We build blade servers with hot-swap bays for 2.5-inch drives, and many ship with some bays empty.
We need a blank filler for those bays, so that cooling air does not bypass the fitted drives and radio noise stays inside.

1. Volume is 200,000 a year. Cost is at most USD 1.20 assembled, tooling apart.
2. The bay has metal walls on all four sides, 76.3 to 76.6 mm apart in width and 15.8 to 16.1 mm in height. The filler's face sits within 1 mm of the drives' front line, and nothing reaches deeper than 130 mm.
3. The left wall has a latch window from 4 to 13 mm behind the front line. It is 8.5 mm high, centred 8 mm above the floor, with 5.5 mm of free depth.
4. A key post stands on the floor, 4 mm wide and 4 mm high, centred 9 mm from the left wall. It runs from 102.5 mm behind the front line to the rear, and is the bay's only depth stop.
5. The filler goes in with at most 35 N, locks by itself and stays in under a 30 N pull.
6. One hand releases it without tools, with the server running, at 10 N or less.
7. It passes 0.3 to 0.6 l/s of air, front to rear, at 20 Pa, like a fitted drive.
8. The conductive closure of the mouth has no opening over 5 mm, and no gap over 7 mm between its contacts with the walls.
9. Plastics are UL 94 V-0. Mass is at most 40 g.
10. It still latches after months in store at 65 °C, and does not rattle in the fans' vibration.
11. No fasteners show on the front.
12. The maker is an injection moulder with a press shop. Its moulds take at most two side slides. Two people at one bench assemble the filler, in about 60 s each.

---

**What the bay asks for**

The bay fixes three places: the mouth, the latch window 4 mm behind the front line, and the post 102.5 mm behind it. Three loads follow: a push of up to 35 N, a pull of 30 N against the latch, and a pinch by one hand.

A short plug would save plastic, but it cannot reach the post, and the post is the only depth stop. So the filler is a full-length body, 116.5 mm long. A slot in its floor ends 102 mm behind the face and stops against the post.

**An open tub behind a separate front**

A folded steel tray needs about 12,700 mm² of sheet. At 0.5 mm that is already 50 g, over the 40 g limit. Flame-retardant PC-ABS does the job with a 1.6 mm floor and 1.75 mm side walls. A lid of 72 x 91 x 1.6 mm would add 12 g to a 35 g filler, so the top stays open and the bay's roof closes it.

Tub and front could be one moulding. But the metal closure has to cross the whole mouth behind the grip, and one moulding has no joint to clamp it in. The tub also needs both permitted slides for its end holes. So the front is a separate bezel, 76 x 15.5 mm, drawn front to back.

**A sideways latch in 17 mm of depth**

The barb uses nearly 5 mm of the window's 5.5 mm of depth, and must withdraw fully. A moulded spring arm would have to run front to back, where only 14.2 mm lies between the front wall and the closure. A 1.5 mm thick arm bent by 5.4 mm strains by 1.5 x 1.5 x 5.4 / 14.2² = 6%, too much for this plastic. Preloaded against rattle, it would also creep in store at 65 °C.

The latch is therefore a rigid slider with a coil spring. Its barb stands 4.8 mm out and its stroke is 5.4 mm, which takes the tip about 0.5 mm inside the bezel. The button stands in the left finger notch. The thumb or finger opposite hooks behind a fixed lip in the right notch, so the pinch that releases the latch also grips the filler.

The spring is 0.45 mm stainless steel 304 wire, 5 mm outside, with 8 active coils. Its rate is 70,000 x 0.45⁴ / (8 x 4.55³ x 8) = 0.48 N/mm. From 16 mm free it is held at 12.7 mm and pinched to 7.3 mm, which gives 1.6 and 4.1 N.

**Pushing in without jamming, pulling without slipping**

The barb's rear ramp lies 40 degrees from the way in. At 30 degrees, carried on into the bezel's wall so that the bay's edge finds no heel, it would end 18.1 mm behind the face. The slider's own rear is at 16.55 mm.

With friction µ on ramp and guide, and φ its angle, the push is F tan(40° + φ) / (1 − µ tan(40° + φ)). At 4.1 N of spring that is 7.5 N for µ = 0.22 and 12.3 N for 0.31. Near 0.47 the latch jams. PC-ABS could come close to that, so the slider is polycarbonate filled with PTFE. Acetal would slide well too, but it burns too readily for V-0.

The face that takes the pull is square for the first 1.6 mm outside the bezel, so a pull gives no sideways force. The slider leans on the closure and on the tub's front wall behind it, and the tub pulls on the bezel through three studs. If one stud took all 30 N at its thinnest, 2.73 mm, it would carry 5.1 MPa. The grip's lip is 1.0 mm thick under the overlay's recess. With 30 N at its tip, 2.1 mm out, it sees 30 x 2.1 / (14.1 x 1.0² / 6) = 27 MPa, about half of what PC-ABS yields at. Its inner corner is drawn sharp, which can double that locally; it needs a radius.

**Closing a mouth that varies by 0.3 mm**

Plating the bezel would add a process, and a rigid rim still could not follow the walls. A stamped sheet of stainless spring steel 301 does both jobs. Its web has 33 hexagons of 3.2 mm across flats. Fifteen fingers on top and three on the right stand 0.8 mm proud. Low lands underneath and on the left stand 0.15 mm proud and take the reaction.

The sheet is 0.05 mm thick. The fingers should press with 0.7 to 1.5 N each, at up to about 900 MPa; this is an estimate to be tested. At 0.1 mm the same travel would double the stress, past the 965 MPa yield, and raise the force eightfold.

**Matching a drive's air resistance**

Air enters through the two finger notches. About 17 of the web's cells lie open to them, or 151 mm². The rear wall has 27 holes of 2.8 mm, or 166 mm², and about 22 mm² stays free beside the post. In series these act like 118 mm². At 20 Pa the flow is 0.62 x 118 mm² x 5.8 m/s = 0.42 l/s.

**Joining without screws**

Three screws each would mean 600,000 bought screws a year, and about 15 of the 60 seconds. Under the cost target that decides against them. The tub's own studs pass through closure and bezel and are heat-staked in sunk seats. Polycarbonate films, 0.25 mm thick in 0.3 mm recesses, cover the stakes.

**What two slides allow**

- The tub opens upward with 1 degree of draft, and a slide at each end forms the holes, the studs and the hollow nose. It is gated in a 0.6 mm well under the floor, so that the stub stays off the bay.
- The bezel is hollow from the rear and parts at its step. Its two slides free the lip and the clip's pocket.
- The slider parts at mid-height. One slide forms the fork, the other the spring's pocket.
- The closure comes off a progressive die.
- The spring is coiled from wire with closed ends, and the films are cut on a steel-rule die. No finished part is bought.

**Order of assembly**

1. Lay the bezel face down.
2. Put the spring on the slider's peg and press both in from the rear. A ramp in the bezel squeezes the spring by 3.3 mm.
3. Push the closure over the bezel's neck until its centre tab clicks.
4. Push the tub's studs through, the left one through the barb's fork.
5. Turn the filler over, stake the studs and stick on the films.
6. Try the latch in a gauge bay.

**Check against the brief**

1. Cost: not costed. Material, machine time and two minutes of labour must be priced against USD 1.20 before release. Stakes for screws, thin strip and one simple spring serve it.
2. Fit: met. With its lands the bezel takes 76.15 x 15.65 mm of at least 76.3 x 15.8 mm, and the fingers give way. The face can move 0.5 mm in and 0.35 mm out, of 1 mm. Length is 116.5 mm, of 130 mm.
3. Window: met. The barb is 7.5 mm high, of 8.5 mm, and reaches 4.65 mm past the wall's face, of 5.5 mm.
4. Post: met by calculation. The notch, 5 mm wide and 5.5 mm high at its front end, clears the post once the filler is seated. On the way in, a tub that lies hard to the right has the post's top left corner 2.85 mm from the notch's middle. A straight notch is only 2.3 mm wide to that side under its arch, and would catch the corner by about 0.6 mm. So the whole notch, arch included, flares by 6 degrees toward the rear, which adds 1.5 mm to each side at the tub's end. In the rear wall it leaves the corner at least 3.1 mm, and over the last 3 mm the post itself steers the tub to the left.
5. Push: to be tested. Latch and finger drag add up to 13 to 19 N at a friction of 0.22, and 20 to 29 N at 0.31. Dry steel on the bay's metal can reach 0.5: fingers and lands then drag by up to 27 N, and with 12.3 N at the latch that makes 39 N, over the 35 N allowed. The fingers must press less. The barb locks by itself, 0.35 mm before the stop. The studs stand the 30 N pull by calculation; the lip is not shown to until its corner is rounded.
6. Release: the spring asks 4.1 N at the end of the stroke. Friction is to be tested.
7. Air: 0.42 l/s estimated, without the gap between the tub's rim and the bay's roof; to be tested.
8. Openings: met in the web, 4.0 mm at most, at the studs. The slots between the top fingers are 5.3 mm long, but the fingers touch the wall part-way along, which leaves under 3 mm behind the contact. Contact gaps are 6.0 mm at most on top, beside the centre tab. Whether the 74 mm land underneath touches all along is to be tested; if not, it must be split into separate springs.
9. Flame rating: all the plastics are V-0 grades, but the rating must be confirmed where they are thin. The slider's walls are 1.5 mm, the nose's rim and the grip's lip thin to 1.0 mm, and the neck's chamfered rear edge to 0.7 mm. The films are only 0.25 mm thick. The friction of the slider's polycarbonate on the bezel and on the bay's edge has to test at 0.31 or less; it will cost more than acetal. Mass is met at 35 g, of 40 g.
10. Storage and rattle: to be tested. The latch is preloaded sideways, but has 0.25 mm of play to front and rear. If that rattles, the steel closure needs a light spring tab that presses on the slider, as a moulded one would creep.
11. Clean front: met, as films cover all three stakes.
12. Slides: met, with two on each moulding. The 60 s is to be tested.

One more weak spot stays open: fingers rubbed flush with the bezel travel 0.8 mm instead of 0.6 mm. That raises the estimated 900 MPa to 1,200 MPa, past yield, and they take a set. They need a longer, softer run that still touches in the widest bay.

design.py (build123d, millimetres) builds the pieces and their assembly, and ends with product, the parts list, where each made piece names the folder of its shop programs. Its other words: bodies: what moves as one, the first standing still; joins: how the copies of a body hold; joints: a tree, each at 0 in the pose drawn; flexible: thin and springy; stops: copies that meet at the end of a range; springs: their two ends; order: each copy with the way it comes from, and how far; show: about six seconds of the product at work; set: formed after fitting; part_of: the larger machine; yearly: how many are made in a year; spec: the ratings, loads, sizes and flows of such a product; tools: tool points with their payload.

FILE: design.py
"""Blank filler for a 2.5-inch hot-swap drive bay: tub, EMI shield, bezel and sprung pinch latch."""
from math import radians, tan

from build123d import *


# Stations, from the front face to the rear
NOTCH_Y = 6.2
STEP_Y = 9.5
WEB_Y = 16.8
SHEET = 0.05  # finger stock, thin enough to spring back and to slide in by hand
TUB_Y = WEB_Y + SHEET
WELL_Y = (19, 110)
LENGTH = 116.5
DRAFT, FINE_DRAFT = 1, 0.5
SLOPE = tan(radians(DRAFT))
PLAY = 0.25
ON_AXIS = (Align.CENTER, Align.CENTER, Align.MIN)

# Bezel
WIDTH, HEIGHT, CORNER_R, EDGE_R = 76, 15.5, 0.6, 0.3
MID_Z = HEIGHT / 2
STEP, NECK_CHAMFER = 0.4, 0.7
STEP_CHAMFER = 0.25  # leads the bezel past the bay's edge
NECK_X, NECK_Z = WIDTH / 2 - STEP, HEIGHT / 2 - STEP
LEFT_NOTCH, RIGHT_NOTCH = (-28, -9.2), (13.5, 29.5)
LIP_X, LIP_T = 15.7, 1.3
FACE_T, THIN_FACE_T = 2.6, 1.8
ROOM_W, ROOM_H, ROOM_R, RIB, PRONG_SLOT = 72.2, 11.7, 0.5, 1.2, 2.7  # inside, at the rear
GUIDE_Y = 3.85  # crest of the two rails on which the barb slides
SEAT_WALL, SEAT_W, SEAT_DEPTH, PEG_SLOT = 1.7, 5.8, 0.8, 2.5  # wall that carries the spring
SEAT_RAMP = (4, 6)  # rise and run of the ramp that squeezes the spring as the latch is put in
GATE_X, GATE_NOTCH = -4, (6, 2)  # notch in the step, underneath, at the gate on the neck
CATCH_Y, CATCH_W, CATCH_L, CATCH_DEPTH = 11.6, 4.6, 1.4, 0.6  # pocket for the shield's clip, depth
FRAME, RECESS, FILM, FILM_GAP, FILM_R = 0.7, 0.3, 0.25, 0.15, 0.5
FACES = {"left": (-WIDTH / 2, LEFT_NOTCH[0]), "centre": (LEFT_NOTCH[1], LIP_X), "right": (RIGHT_NOTCH[1], WIDTH / 2)}

# Heat stakes, under the overlays
STUD_X = (-33, 6.5, 33.7)
STUD_D, STUD_HOLE, STUD_R, LEAD_IN = 3, 2.85, 0.4, 0.4
SLEEVES = {STUD_X[1]: 5.4, STUD_X[2]: 6.2}  # outside diameters
HEAD_D, HEAD_H, HEAD_SEAT_D, HEAD_SEAT_Y = 5.2, 1.05, 5.5, 1.6

# Tub: sides, floor and rim slide in the bay of a 15 mm drive's carrier
TUB_W, TUB_H, WALL, FLOOR, WELL_R = 75.5, 15.2, 1.75, 1.6, 0.3
NOSE_TAPER, NOSE_POCKET = 6, (71.6, 11.8)
PORT_D, PORT_PITCH, PORT_X = 2.8, 3.78, -33
PORT_ROWS = {11.8: [*range(3), *range(4, 13), *range(14, 18)], 5.4: [3, *range(6, 14), 16, 17]}
KEY_X, KEY_Y, KEY_W, KEY_H = -29, 102, 5, 5.5
KEY_TAPER = 6  # flares the notch to the rear, so that the post steers the tub over
PAD_Y, PAD_D, PAD_H = 66.5, 10.5, 0.5
TUB_WELL_D, TUB_WELL_H, TUB_WELL_TAPER = 7, 0.6, 30  # keeps the gate's stub off the bay's floor
EJECTORS, EJECTOR_D, EJECTOR_DEPTH = [(KEY_X, 96), (0, 103), (30, 103), (-30, PAD_Y), (30, PAD_Y)], 7, 0.1

# Honeycomb, the same in the shield and in the tub's front wall; one cell of each row is left out at the middle stud
HEX_AF, HEX_PITCH, HEX_ROW, HEX_X = 3.2, 4.5, 3.9, -25
HEXES = [(HEX_X + i * HEX_PITCH, 0) for i in range(12) if i != 7]
HEXES += [(HEX_X + (i + 0.5) * HEX_PITCH, z) for i in range(12) if i != 7 for z in (-HEX_ROW, HEX_ROW)]

# Latch slider, at rest; its barb catches in the bay's side wall
STROKE = 5.4
BUTTON_X, BUTTON_H, BUTTON_WALL = (-15, -7), 10.7, 1.5
BUTTON_Y = (THIN_FACE_T + PLAY, WEB_Y - PLAY)
BUTTON_LIP = (1, 1.5)
SKID_X, SKID_H = -10.5, 0.7  # the button's back runs on a skid, clear of its gate
BAR_T, BAR_Y, BAR_X, BAR_KNEE_X = 2.2, (8.8, 13), -30, -25.5
BARB_X, BARB_Y, BARB_LAND, BARB_H, PRONG = -42.8, 5.6, 0.5, 7.5, 1.9
RELIEF_ANGLE, RAMP_ANGLE = 25, 40  # the barb's front, from the width; its rear, from the way in
HOLD_Y = GUIDE_Y + PLAY  # square face at the barb's root, which takes the pull
HEAD_X, FORK_X = -29.2, -31
SHOE_X, SHOE_T, SHOE_H = -ROOM_W / 2 + (WEB_Y - HOLD_Y) * SLOPE, 1.5, 10.8
STOP_X = BUTTON_X[1] + STROKE  # face of the wall that stops the button

# Latch spring: 1.6 N at rest, 4.1 N pinched
SPRING_Y, SPRING_D, WIRE, COILS, FREE_LENGTH = 8, 5, 0.45, 8, 16
SPRING_X = (BUTTON_X[0] + BUTTON_WALL, STOP_X + SEAT_DEPTH)
SPRING_LENGTH = SPRING_X[1] - SPRING_X[0]
PEG_W, PEG_T, PEG_L = 3.7, 1.8, 11.5
PEG_CHAMFER = 0.4  # leads the peg through the spring's end coil and into the seat's slot

# Shield, drawn free: the fingers stand 0.8 proud of the bezel, and the bay presses them down by 0.3 to 0.6.
# A flange is a run of (bend angle, inside radius, straight after it).
BEND_R = 0.4
FINGER = [(65, BEND_R, 2.1), (43, 1.5, 2.7), (-18, BEND_R, 0.3)]
CLIP = [(90, BEND_R, 4.2), (90, BEND_R, 0.2)]
LAND, LAND_PROUD = [(65, BEND_R, 0.83), (25, BEND_R, 2.6), (25, BEND_R, 1.2)], 0.15
AXIS_Z = LAND_PROUD + MID_Z  # the blank stands on the lower one
HALF_W, HALF_H, WEB_HOLE = 37.2, 6.6, 4
FINGER_PITCH, SLOT_W, TIP_STRIP = 4.85, 1.1, 0.9
ROOT_STRIP = 0.4  # the slots stop short of the root bend
TOP_SLOTS = [k * FINGER_PITCH for k in range(-7, 8) if k not in (0, 1)]
TONGUE_W = 2.5  # three contacts at each end, beside the prongs' slots
TONGUES = [(-HALF_H, TONGUE_W - HALF_H), (-TONGUE_W / 2, TONGUE_W / 2), (HALF_H - TONGUE_W, HALF_H)]
CLIP_X = FINGER_PITCH / 2
ROOT_DROP = 0.25  # the root bends lie low, so that the bay's edge meets the flanks
ROOT_X, ROOT_Z = NECK_X - ROOT_DROP, NECK_Z - ROOT_DROP
# Each flange: the way it leaves the web (0 right, 90 up), where its first bend begins, its two ends, its run
FLANGES = [
    (90, NECK_Z + SHEET / 2 - BEND_R, (SLOT_W / 2, FINGER_PITCH - SLOT_W / 2), CLIP),
    (90, ROOT_Z, (-HALF_W, -SLOT_W / 2), FINGER),
    (90, ROOT_Z, (FINGER_PITCH + SLOT_W / 2, HALF_W), FINGER),
    (270, ROOT_Z, (-HALF_W, HALF_W), LAND),
    *[(0, ROOT_X, ends, FINGER) for ends in TONGUES],
    *[(180, ROOT_X, ends, LAND) for ends in TONGUES],
]


def station(y):
    """The cross plane at y, seen from the front; its normal points forward."""
    return Plane.XZ.offset(-y)


def make_well(depth):
    """The open room of the tub."""
    with BuildPart() as well:
        with BuildSketch():
            Rectangle(TUB_W - 2 * WALL, WELL_Y[1] - WELL_Y[0])
        extrude(amount=depth, taper=DRAFT)
    return Location((0, sum(WELL_Y) / 2, TUB_H), (180, 0, 0)) * well.part


def make_key(end_y):
    """The arched key notch, widest at its rear end."""
    flare = (end_y - KEY_Y) * tan(radians(KEY_TAPER))
    with BuildPart() as key:
        with BuildSketch(station(end_y)):
            with Locations((KEY_X, 0)):
                SlotOverall(2 * (KEY_H + flare), KEY_W + 2 * flare, rotation=90)
        extrude(amount=end_y - KEY_Y, taper=KEY_TAPER)
    return key.part


def make_tub(staked=True):
    with BuildPart() as tub:
        with BuildSketch(station(WELL_Y[1])):
            with Locations((0, TUB_H / 2)):
                Trapezoid(TUB_W, TUB_H, 90 - DRAFT, rotation=180)
        extrude(amount=WELL_Y[1] - TUB_Y)
        extrude(tub.faces().sort_by(Axis.Y)[-1], amount=LENGTH - WELL_Y[1], taper=NOSE_TAPER)
        add(make_well(TUB_H - FLOOR), mode=Mode.SUBTRACT)
        fillet(tub.edges(Select.LAST).filter_by(lambda e: e.center().Z < TUB_H - 1), WELL_R)
        # Hollow nose, rear vents and key notch
        with BuildSketch(station(LENGTH)):
            with Locations((0, TUB_H / 2)):
                RectangleRounded(*NOSE_POCKET, ROOM_R)
        extrude(amount=LENGTH - WELL_Y[1] - WALL, taper=DRAFT, mode=Mode.SUBTRACT)
        with BuildSketch(station(WELL_Y[1] + WALL)):
            with Locations([(PORT_X + i * PORT_PITCH, z) for z, row in PORT_ROWS.items() for i in row]):
                Circle(PORT_D / 2)
        extrude(amount=2 * WALL, mode=Mode.SUBTRACT)
        add(make_key(LENGTH), mode=Mode.SUBTRACT)
        # Front vents
        with BuildSketch(station(WELL_Y[0] + WALL)):
            with Locations([(x, MID_Z + z) for x, z in HEXES]):
                RegularPolygon(HEX_AF / 2, 6, major_radius=False, rotation=30)
        extrude(amount=WELL_Y[0] + WALL - TUB_Y, mode=Mode.SUBTRACT)
        # Gate pad with the well under it, and ejector seats
        with BuildSketch(Plane.XY.offset(FLOOR)):
            with Locations((0, PAD_Y)):
                Circle(PAD_D / 2)
        extrude(amount=PAD_H)
        with BuildSketch():
            with Locations((0, PAD_Y)):
                Circle(TUB_WELL_D / 2)
        extrude(amount=TUB_WELL_H, taper=TUB_WELL_TAPER, mode=Mode.SUBTRACT)
        with BuildSketch(Plane.XY.offset(FLOOR)):
            with Locations(EJECTORS):
                Circle(EJECTOR_D / 2)
        extrude(amount=-EJECTOR_DEPTH, mode=Mode.SUBTRACT)
        # Studs; as moulded, their tapered tips hold the volume of the heads
        stud_l = TUB_Y - HEAD_SEAT_Y
        tip_d = STUD_D - 2 * stud_l * tan(radians(FINE_DRAFT))
        with Locations(station(TUB_Y)), Locations([(x, MID_Z) for x in STUD_X]):
            Cone(STUD_D / 2, tip_d / 2, stud_l, align=ON_AXIS)
        fillet(tub.edges().filter_by(GeomType.CIRCLE).filter_by_position(Axis.Y, TUB_Y - SHEET, TUB_Y + SHEET), STUD_R)
        with Locations(station(HEAD_SEAT_Y)), Locations([(x, MID_Z) for x in STUD_X]):
            if staked:
                Cylinder(HEAD_D / 2, HEAD_H, align=ON_AXIS)
            else:
                Cone(tip_d / 2, (tip_d - LEAD_IN) / 2, HEAD_H * (HEAD_D / (tip_d - LEAD_IN / 2)) ** 2, align=ON_AXIS)
    return tub.part


def make_bezel_core():
    """The rooms inside the bezel, all open to the rear"""
    wide, lean = ROOM_W / 2, (WEB_Y - NOTCH_Y) * SLOPE
    duct = (RIGHT_NOTCH[0] - lean, RIGHT_NOTCH[1] + lean)
    stop = STOP_X + (WEB_Y - BUTTON_Y[0]) * SLOPE
    rooms = [(-wide, stop, FACE_T), (LEFT_NOTCH[0] - 2 * lean, stop, THIN_FACE_T),
             (stop + SEAT_WALL, duct[0] - RIB, FACE_T), (duct[1] + RIB, wide, FACE_T)]
    seat_l = WEB_Y - SPRING_Y + SPRING_D / 2 + PLAY
    with BuildPart() as core:
        for left, right, floor in rooms:
            with BuildSketch(station(WEB_Y)):
                with Locations(((left + right) / 2, 0)):
                    RectangleRounded(right - left, ROOM_H, ROOM_R)
            extrude(amount=WEB_Y - floor, taper=DRAFT)
        # Air duct behind the right notch
        with BuildSketch(station(WEB_Y)):
            with Locations((sum(duct) / 2, 0)):
                Rectangle(duct[1] - duct[0], ROOM_H)
        extrude(amount=WEB_Y - NOTCH_Y, taper=DRAFT)
        # Slots in the left wall, for the two prongs
        with BuildSketch(station(WEB_Y)):
            with Locations((-wide, 0)), GridLocations(0, BARB_H - PRONG, 1, 2):
                Rectangle(2 * (WIDTH - ROOM_W), PRONG_SLOT)
        extrude(amount=WEB_Y - GUIDE_Y, taper=FINE_DRAFT)
        # Groove in which the spring's end sits
        with BuildSketch(station(WEB_Y)):
            with Locations((STOP_X, 0)):
                Rectangle(2 * (SEAT_DEPTH + seat_l * SLOPE), SEAT_W)
        extrude(amount=seat_l, taper=DRAFT)
    return core.part


def make_bezel():
    lean = NOTCH_Y * SLOPE
    with BuildPart() as bezel:
        with BuildSketch(station(STEP_Y)):
            RectangleRounded(WIDTH, HEIGHT, CORNER_R)
        extrude(amount=STEP_Y, taper=DRAFT)
        chamfer(bezel.edges().group_by(Axis.Y)[-1], STEP_CHAMFER)
        # Finger notches, and the lip of the centre block
        with BuildSketch():
            a, b = LEFT_NOTCH
            Polygon((a - lean, 0), (b + lean, 0), (b, NOTCH_Y), (a, NOTCH_Y), align=None)
            a, b = RIGHT_NOTCH
            Polygon((LIP_X, 0), (b + lean, 0), (b, NOTCH_Y), (a, NOTCH_Y), (a + (NOTCH_Y - LIP_T) * SLOPE, LIP_T),
                    (LIP_X, LIP_T), align=None)
        extrude(amount=HEIGHT, both=True, mode=Mode.SUBTRACT)
        fillet(bezel.edges().group_by(Axis.Y)[0], EDGE_R)
        # Neck, under the shield's flanges
        with BuildSketch(station(STEP_Y).rotated((0, 0, 180))):
            RectangleRounded(2 * NECK_X, 2 * NECK_Z, CORNER_R + STEP)
        extrude(amount=WEB_Y - STEP_Y, taper=DRAFT)
        chamfer(bezel.edges().group_by(Axis.Y)[-1], NECK_CHAMFER)
        add(make_bezel_core(), mode=Mode.SUBTRACT)
        # Rails under the prongs
        with BuildSketch(station(GUIDE_Y)):
            with Locations((-ROOM_W / 2, 0)), GridLocations(0, BARB_H - PRONG, 1, 2):
                Rectangle(HEAD_X + ROOM_W / 2, RIB, align=(Align.MIN, Align.CENTER))
        extrude(amount=GUIDE_Y - FACE_T, taper=-DRAFT)
        # Two ribs back the spring's seat and ramp up to it; the peg passes between them
        sleeve_l = WEB_Y - FACE_T
        with BuildSketch(station(WEB_Y)):
            with Locations((STOP_X + SEAT_WALL, 0)):
                Rectangle(STUD_X[1] - STOP_X - SEAT_WALL, SPRING_D, align=(Align.MIN, Align.CENTER))
        extrude(amount=sleeve_l, taper=-FINE_DRAFT)
        with BuildSketch(station(WEB_Y)):
            with Locations((STOP_X - SEAT_DEPTH, 0)):
                Rectangle(STUD_X[1] - STOP_X, PEG_SLOT, align=(Align.MIN, Align.CENTER))
        extrude(amount=sleeve_l, taper=FINE_DRAFT, mode=Mode.SUBTRACT)
        with BuildSketch():
            seat, (rise, run) = SPRING_X[1], SEAT_RAMP
            Polygon((STOP_X, WEB_Y - run), (seat, WEB_Y - run), (seat + rise, WEB_Y), (STOP_X, WEB_Y), align=None)
        extrude(amount=SEAT_W / 2, both=True, mode=Mode.SUBTRACT)
        # Sleeves that locate the middle and right studs, with 0.1 of play
        flare = sleeve_l * tan(radians(FINE_DRAFT))
        with BuildSketch(station(WEB_Y)):
            with Locations((STUD_X[1], 0)):
                Rectangle(RIB, ROOM_H)
        extrude(amount=sleeve_l, taper=-FINE_DRAFT)
        for x, d in SLEEVES.items():
            with Locations(station(WEB_Y)), Locations((x, 0)):
                Cone(d / 2, d / 2 + flare, sleeve_l, align=ON_AXIS)
                Cone(STUD_HOLE / 2 + flare, STUD_HOLE / 2, sleeve_l, align=ON_AXIS, mode=Mode.SUBTRACT)
                Cone(STUD_HOLE / 2 + flare + LEAD_IN, STUD_HOLE / 2, flare + LEAD_IN, align=ON_AXIS, mode=Mode.SUBTRACT)
        with Locations((CLIP_X, CATCH_Y, NECK_Z)):
            Box(CATCH_W, CATCH_L, 2 * CATCH_DEPTH, mode=Mode.SUBTRACT)
        with Locations((GATE_X, STEP_Y, -NECK_Z)):
            Box(*GATE_NOTCH, STEP, align=(Align.CENTER, Align.MAX, Align.MAX), mode=Mode.SUBTRACT)
        # Overlay recesses, and seats for the stakes
        with BuildSketch(station(RECESS)):
            for a, b in FACES.values():
                with Locations(((a + b) / 2, 0)):
                    RectangleRounded(b - a - 2 * FRAME, HEIGHT - 2 * FRAME, FILM_R)
        extrude(amount=RECESS, mode=Mode.SUBTRACT)
        with Locations(station(0)), Locations([(x, 0) for x in STUD_X]):
            CounterBoreHole(STUD_HOLE / 2, HEAD_SEAT_D / 2, HEAD_SEAT_Y, depth=FACE_T)
    return bezel.part


def make_slider():
    front, rear = BUTTON_Y
    left, right = BUTTON_X
    back = rear - SKID_H
    hold_x = BARB_X + (BARB_Y - HOLD_Y) / tan(radians(RELIEF_ANGLE))
    ramp_y = BARB_Y + BARB_LAND + (SHOE_X - BARB_X) / tan(radians(RAMP_ANGLE))
    with BuildPart() as slider:
        # Button with its lip and skid
        with BuildSketch():
            lip_x, lip_y = left - BUTTON_LIP[0], front + BUTTON_LIP[1]
            Polygon((lip_x, front), (right, front), (right, rear), (SKID_X, rear), (SKID_X - SKID_H, back), (left, back),
                    (left, lip_y), (lip_x, lip_y), align=None)
        extrude(amount=BUTTON_H / 2, taper=DRAFT)
        # Barb, whose ramp runs on into the bezel's wall, with the shoes that guide it and stop it
        with BuildSketch():
            Polygon((BARB_X, BARB_Y), (hold_x, HOLD_Y), (HEAD_X, HOLD_Y), (HEAD_X, rear), (SHOE_X, rear), (SHOE_X, ramp_y),
                    (BARB_X, BARB_Y + BARB_LAND), align=None)
        extrude(amount=BARB_H / 2, taper=DRAFT)
        with BuildSketch():
            with Locations((SHOE_X, HOLD_Y)):
                Rectangle(SHOE_T, rear - HOLD_Y, align=Align.MIN)
        extrude(amount=SHOE_H / 2, taper=DRAFT)
        # Cranked bar
        with BuildSketch():
            Polygon((BAR_X, BAR_Y[0] - BAR_KNEE_X + BAR_X), (BAR_KNEE_X, BAR_Y[0]), (right, BAR_Y[0]), (right, BAR_Y[1]),
                    (BAR_X, BAR_Y[1]), align=None)
        extrude(amount=BAR_T / 2)
        mirror(about=Plane.XY)
        # Fork, round the left stud
        with BuildSketch(Plane.YZ.offset(BARB_X)):
            with Locations((WEB_Y / 2, 0)):
                Rectangle(WEB_Y + 2 * PRONG, BARB_H - 2 * PRONG)
        extrude(amount=FORK_X - BARB_X, taper=FINE_DRAFT, mode=Mode.SUBTRACT)
        # Spring pocket, and a flat peg that guides the spring up to its last coil
        with BuildSketch(Plane.ZY.offset(-right)):
            with Locations((0, (front + back) / 2)):
                RectangleRounded(BUTTON_H - 2 * BUTTON_WALL, back - front - 2 * BUTTON_WALL, 2 * ROOM_R)
        extrude(amount=right - SPRING_X[0], taper=DRAFT, mode=Mode.SUBTRACT)
        with BuildSketch(Plane.YZ.offset(SPRING_X[0])):
            with Locations((SPRING_Y, 0)):
                SlotOverall(PEG_W, PEG_T)
        extrude(amount=PEG_L, taper=FINE_DRAFT)
        chamfer(slider.edges().group_by(Axis.X)[-1], PEG_CHAMFER)
    return slider.part


def make_spring():
    with BuildPart() as spring:
        with BuildSketch():
            Circle(SPRING_D / 2)
            Circle(SPRING_D / 2 - WIRE, mode=Mode.SUBTRACT)
        extrude(amount=SPRING_LENGTH)
    return spring.part


def make_flange(way, root, ends, run):
    """One flange of the shield, whose web lies in the XY plane; it is bent toward +z."""
    with BuildLine() as middle:
        line = Line((HALF_H if way % 180 else HALF_W, SHEET / 2), (root, SHEET / 2))
        for angle, radius, straight in run:
            arc = JernArc(line @ 1, line % 1, radius + SHEET / 2, angle)
            line = Line(arc @ 1, arc @ 1 + (arc % 1) * straight)
    with BuildPart() as flange:
        with BuildSketch(Plane.XZ.offset(ends[0])):
            trace(middle.line, SHEET)
        extrude(amount=ends[1] - ends[0])
    return Rot(0, 0, way) * flange.part


def make_shield():
    with BuildPart() as shield:
        with BuildSketch():
            Rectangle(2 * HALF_W, 2 * HALF_H)
            with Locations(HEXES):
                RegularPolygon(HEX_AF / 2, 6, major_radius=False, rotation=30, mode=Mode.SUBTRACT)
            with Locations([(x, 0) for x in STUD_X]):
                Circle(WEB_HOLE / 2, mode=Mode.SUBTRACT)
        extrude(amount=SHEET)
        add([make_flange(*flange) for flange in FLANGES])
        # Slots between the top fingers; strips join their roots and their tips
        with BuildSketch(Plane.XY.offset(ROOT_STRIP)):
            with Locations([(x, HALF_H) for x in TOP_SLOTS]):
                Rectangle(SLOT_W, HALF_H, align=(Align.CENTER, Align.MIN))
        extrude(amount=shield.vertices().sort_by(Axis.Z)[-1].Z - ROOT_STRIP - TIP_STRIP, mode=Mode.SUBTRACT)
    return shield.part


def overlay_size(face):
    a, b = FACES[face]
    return b - a - 2 * (FRAME + FILM_GAP), HEIGHT - 2 * (FRAME + FILM_GAP)


def make_overlay(face):
    with BuildPart() as overlay:
        with BuildSketch():
            RectangleRounded(*overlay_size(face), FILM_R)
        extrude(amount=FILM)
    return overlay.part


def make_left_overlay():
    return make_overlay("left")


def make_centre_overlay():
    return make_overlay("centre")


def make_right_overlay():
    return make_overlay("right")

if __name__ == "__main__":
    assembly = Compound(children=[
        Location((0, 0, LAND_PROUD)) * make_tub(),  # Tub-1
        Location((0, TUB_Y, AXIS_Z), (90, 0, 0)) * make_shield(),  # EMI shield-1
        Location((0, 0, AXIS_Z)) * make_bezel(),  # Bezel-1
        Location((0, 0, AXIS_Z)) * make_slider(),  # Latch slider-1
        Location((SPRING_X[0], SPRING_Y, AXIS_Z), (0, 90, 0)) * make_spring(),  # Latch spring-1
        Location((sum(FACES["left"]) / 2, RECESS, AXIS_Z), (90, 0, 0)) * make_left_overlay(),  # Left overlay-1
        Location((sum(FACES["centre"]) / 2, RECESS, AXIS_Z), (90, 0, 0)) * make_centre_overlay(),  # Centre overlay-1
        Location((sum(FACES["right"]) / 2, RECESS, AXIS_Z), (90, 0, 0)) * make_right_overlay(),  # Right overlay-1
    ])

GREY = "#8a8880 plastic"
OVERLAYS = ["Left overlay-1", "Centre overlay-1", "Right overlay-1"]
product = {
    "name": "2.5-inch drive bay blank filler",
    "yearly": 200000,
    "part_of": "blade server",

    "pieces": {
        "Tub": {"folder": "tub", "material": "PC-ABS V0", "finish": GREY, "set": True},
        "EMI shield": {"folder": "shield", "material": "stainless spring steel 301", "finish": "stainless steel",
                       "flexible": True},
        "Bezel": {"folder": "bezel", "material": "PC-ABS V0", "finish": GREY},
        # The slider's polycarbonate is filled with PTFE, so that its ramp does not jam in the PC-ABS guide
        "Latch slider": {"folder": "slider", "material": "PC V0", "finish": GREY},
        "Latch spring": {"folder": "spring", "material": "stainless steel 304", "finish": "stainless steel"},
        "Left overlay": {"folder": "left_overlay", "material": "PC V0", "finish": GREY},
        "Centre overlay": {"folder": "centre_overlay", "material": "PC V0", "finish": GREY},
        "Right overlay": {"folder": "right_overlay", "material": "PC V0", "finish": GREY},
    },
    "bodies": {"frame": ["Tub-1", "Bezel-1", "EMI shield-1", *OVERLAYS], "latch": ["Latch slider-1"]},
    # The stakes also clamp the shield between tub and bezel; the overlays' glue is their self-adhesive back
    "joins": [["Tub-1", "Bezel-1", "stake"], ["EMI shield-1", "Bezel-1", "snap"], *[[o, "Bezel-1", "glue"] for o in OVERLAYS]],
    "joints": [{"name": "latch", "type": "slide", "on": "frame", "moves": "latch", "at": [BUTTON_X[0], SPRING_Y, AXIS_Z],
                "axis": [1, 0, 0], "range": [0, STROKE]}],
    "stops": [{"joint": "latch", "at": 0, "between": ["Latch slider-1", "Bezel-1"]},
              {"joint": "latch", "at": STROKE, "between": ["Latch slider-1", "Bezel-1"]}],
    "springs": [{"copy": "Latch spring-1", "from": ["frame", [SPRING_X[1], SPRING_Y, AXIS_Z]],
                 "to": ["latch", [SPRING_X[0], SPRING_Y, AXIS_Z]]}],
    "order": [
        {"put": ["Bezel-1"]},
        {"group": "latch", "steps": [{"put": ["Latch slider-1"]}, {"put": ["Latch spring-1"], "from": [1, 0, 0], "travel": 20}]},
        {"put": ["@latch"], "from": [0, 1, 0], "travel": 25},
        {"put": ["EMI shield-1"], "from": [0, 1, 0], "travel": 20},
        {"put": ["Tub-1"], "from": [0, 1, 0], "travel": 30},
        {"put": OVERLAYS, "from": [0, -1, 0], "travel": 10},
    ],
    "show": [{"move": {"latch": STROKE}, "seconds": 1.5}, {"move": {"latch": 0}, "seconds": 1},
             {"move": {"latch": STROKE}, "seconds": 2}, {"move": {"latch": 0}, "seconds": 1.5}],
    "spec": {
        "size": [81.6, LENGTH, 16.5],
        "grams": 35,
        "mates": [],  # guides, latch window and key post are the server maker's own
        "swap": {"pull": [0, -1, 0], "grip": "Bezel-1", "release": "latch", "tools": False},
        "air": {"in": [0, -1, 0], "watts": 0},
        "work": [{"drive": "latch", "by": "finger", "out": "latch", "travel": STROKE}],
        "loads": [{"on": "Latch slider-1", "newtons": 30, "way": [0, 1, 0],
                   "at": [-WIDTH / 2 - 1, HOLD_Y, AXIS_Z + (BARB_H - PRONG) / 2]},
                  {"on": "Bezel-1", "newtons": 30, "way": [0, -1, 0], "at": [LIP_X - 1, LIP_T, AXIS_Z]}],
    },
}
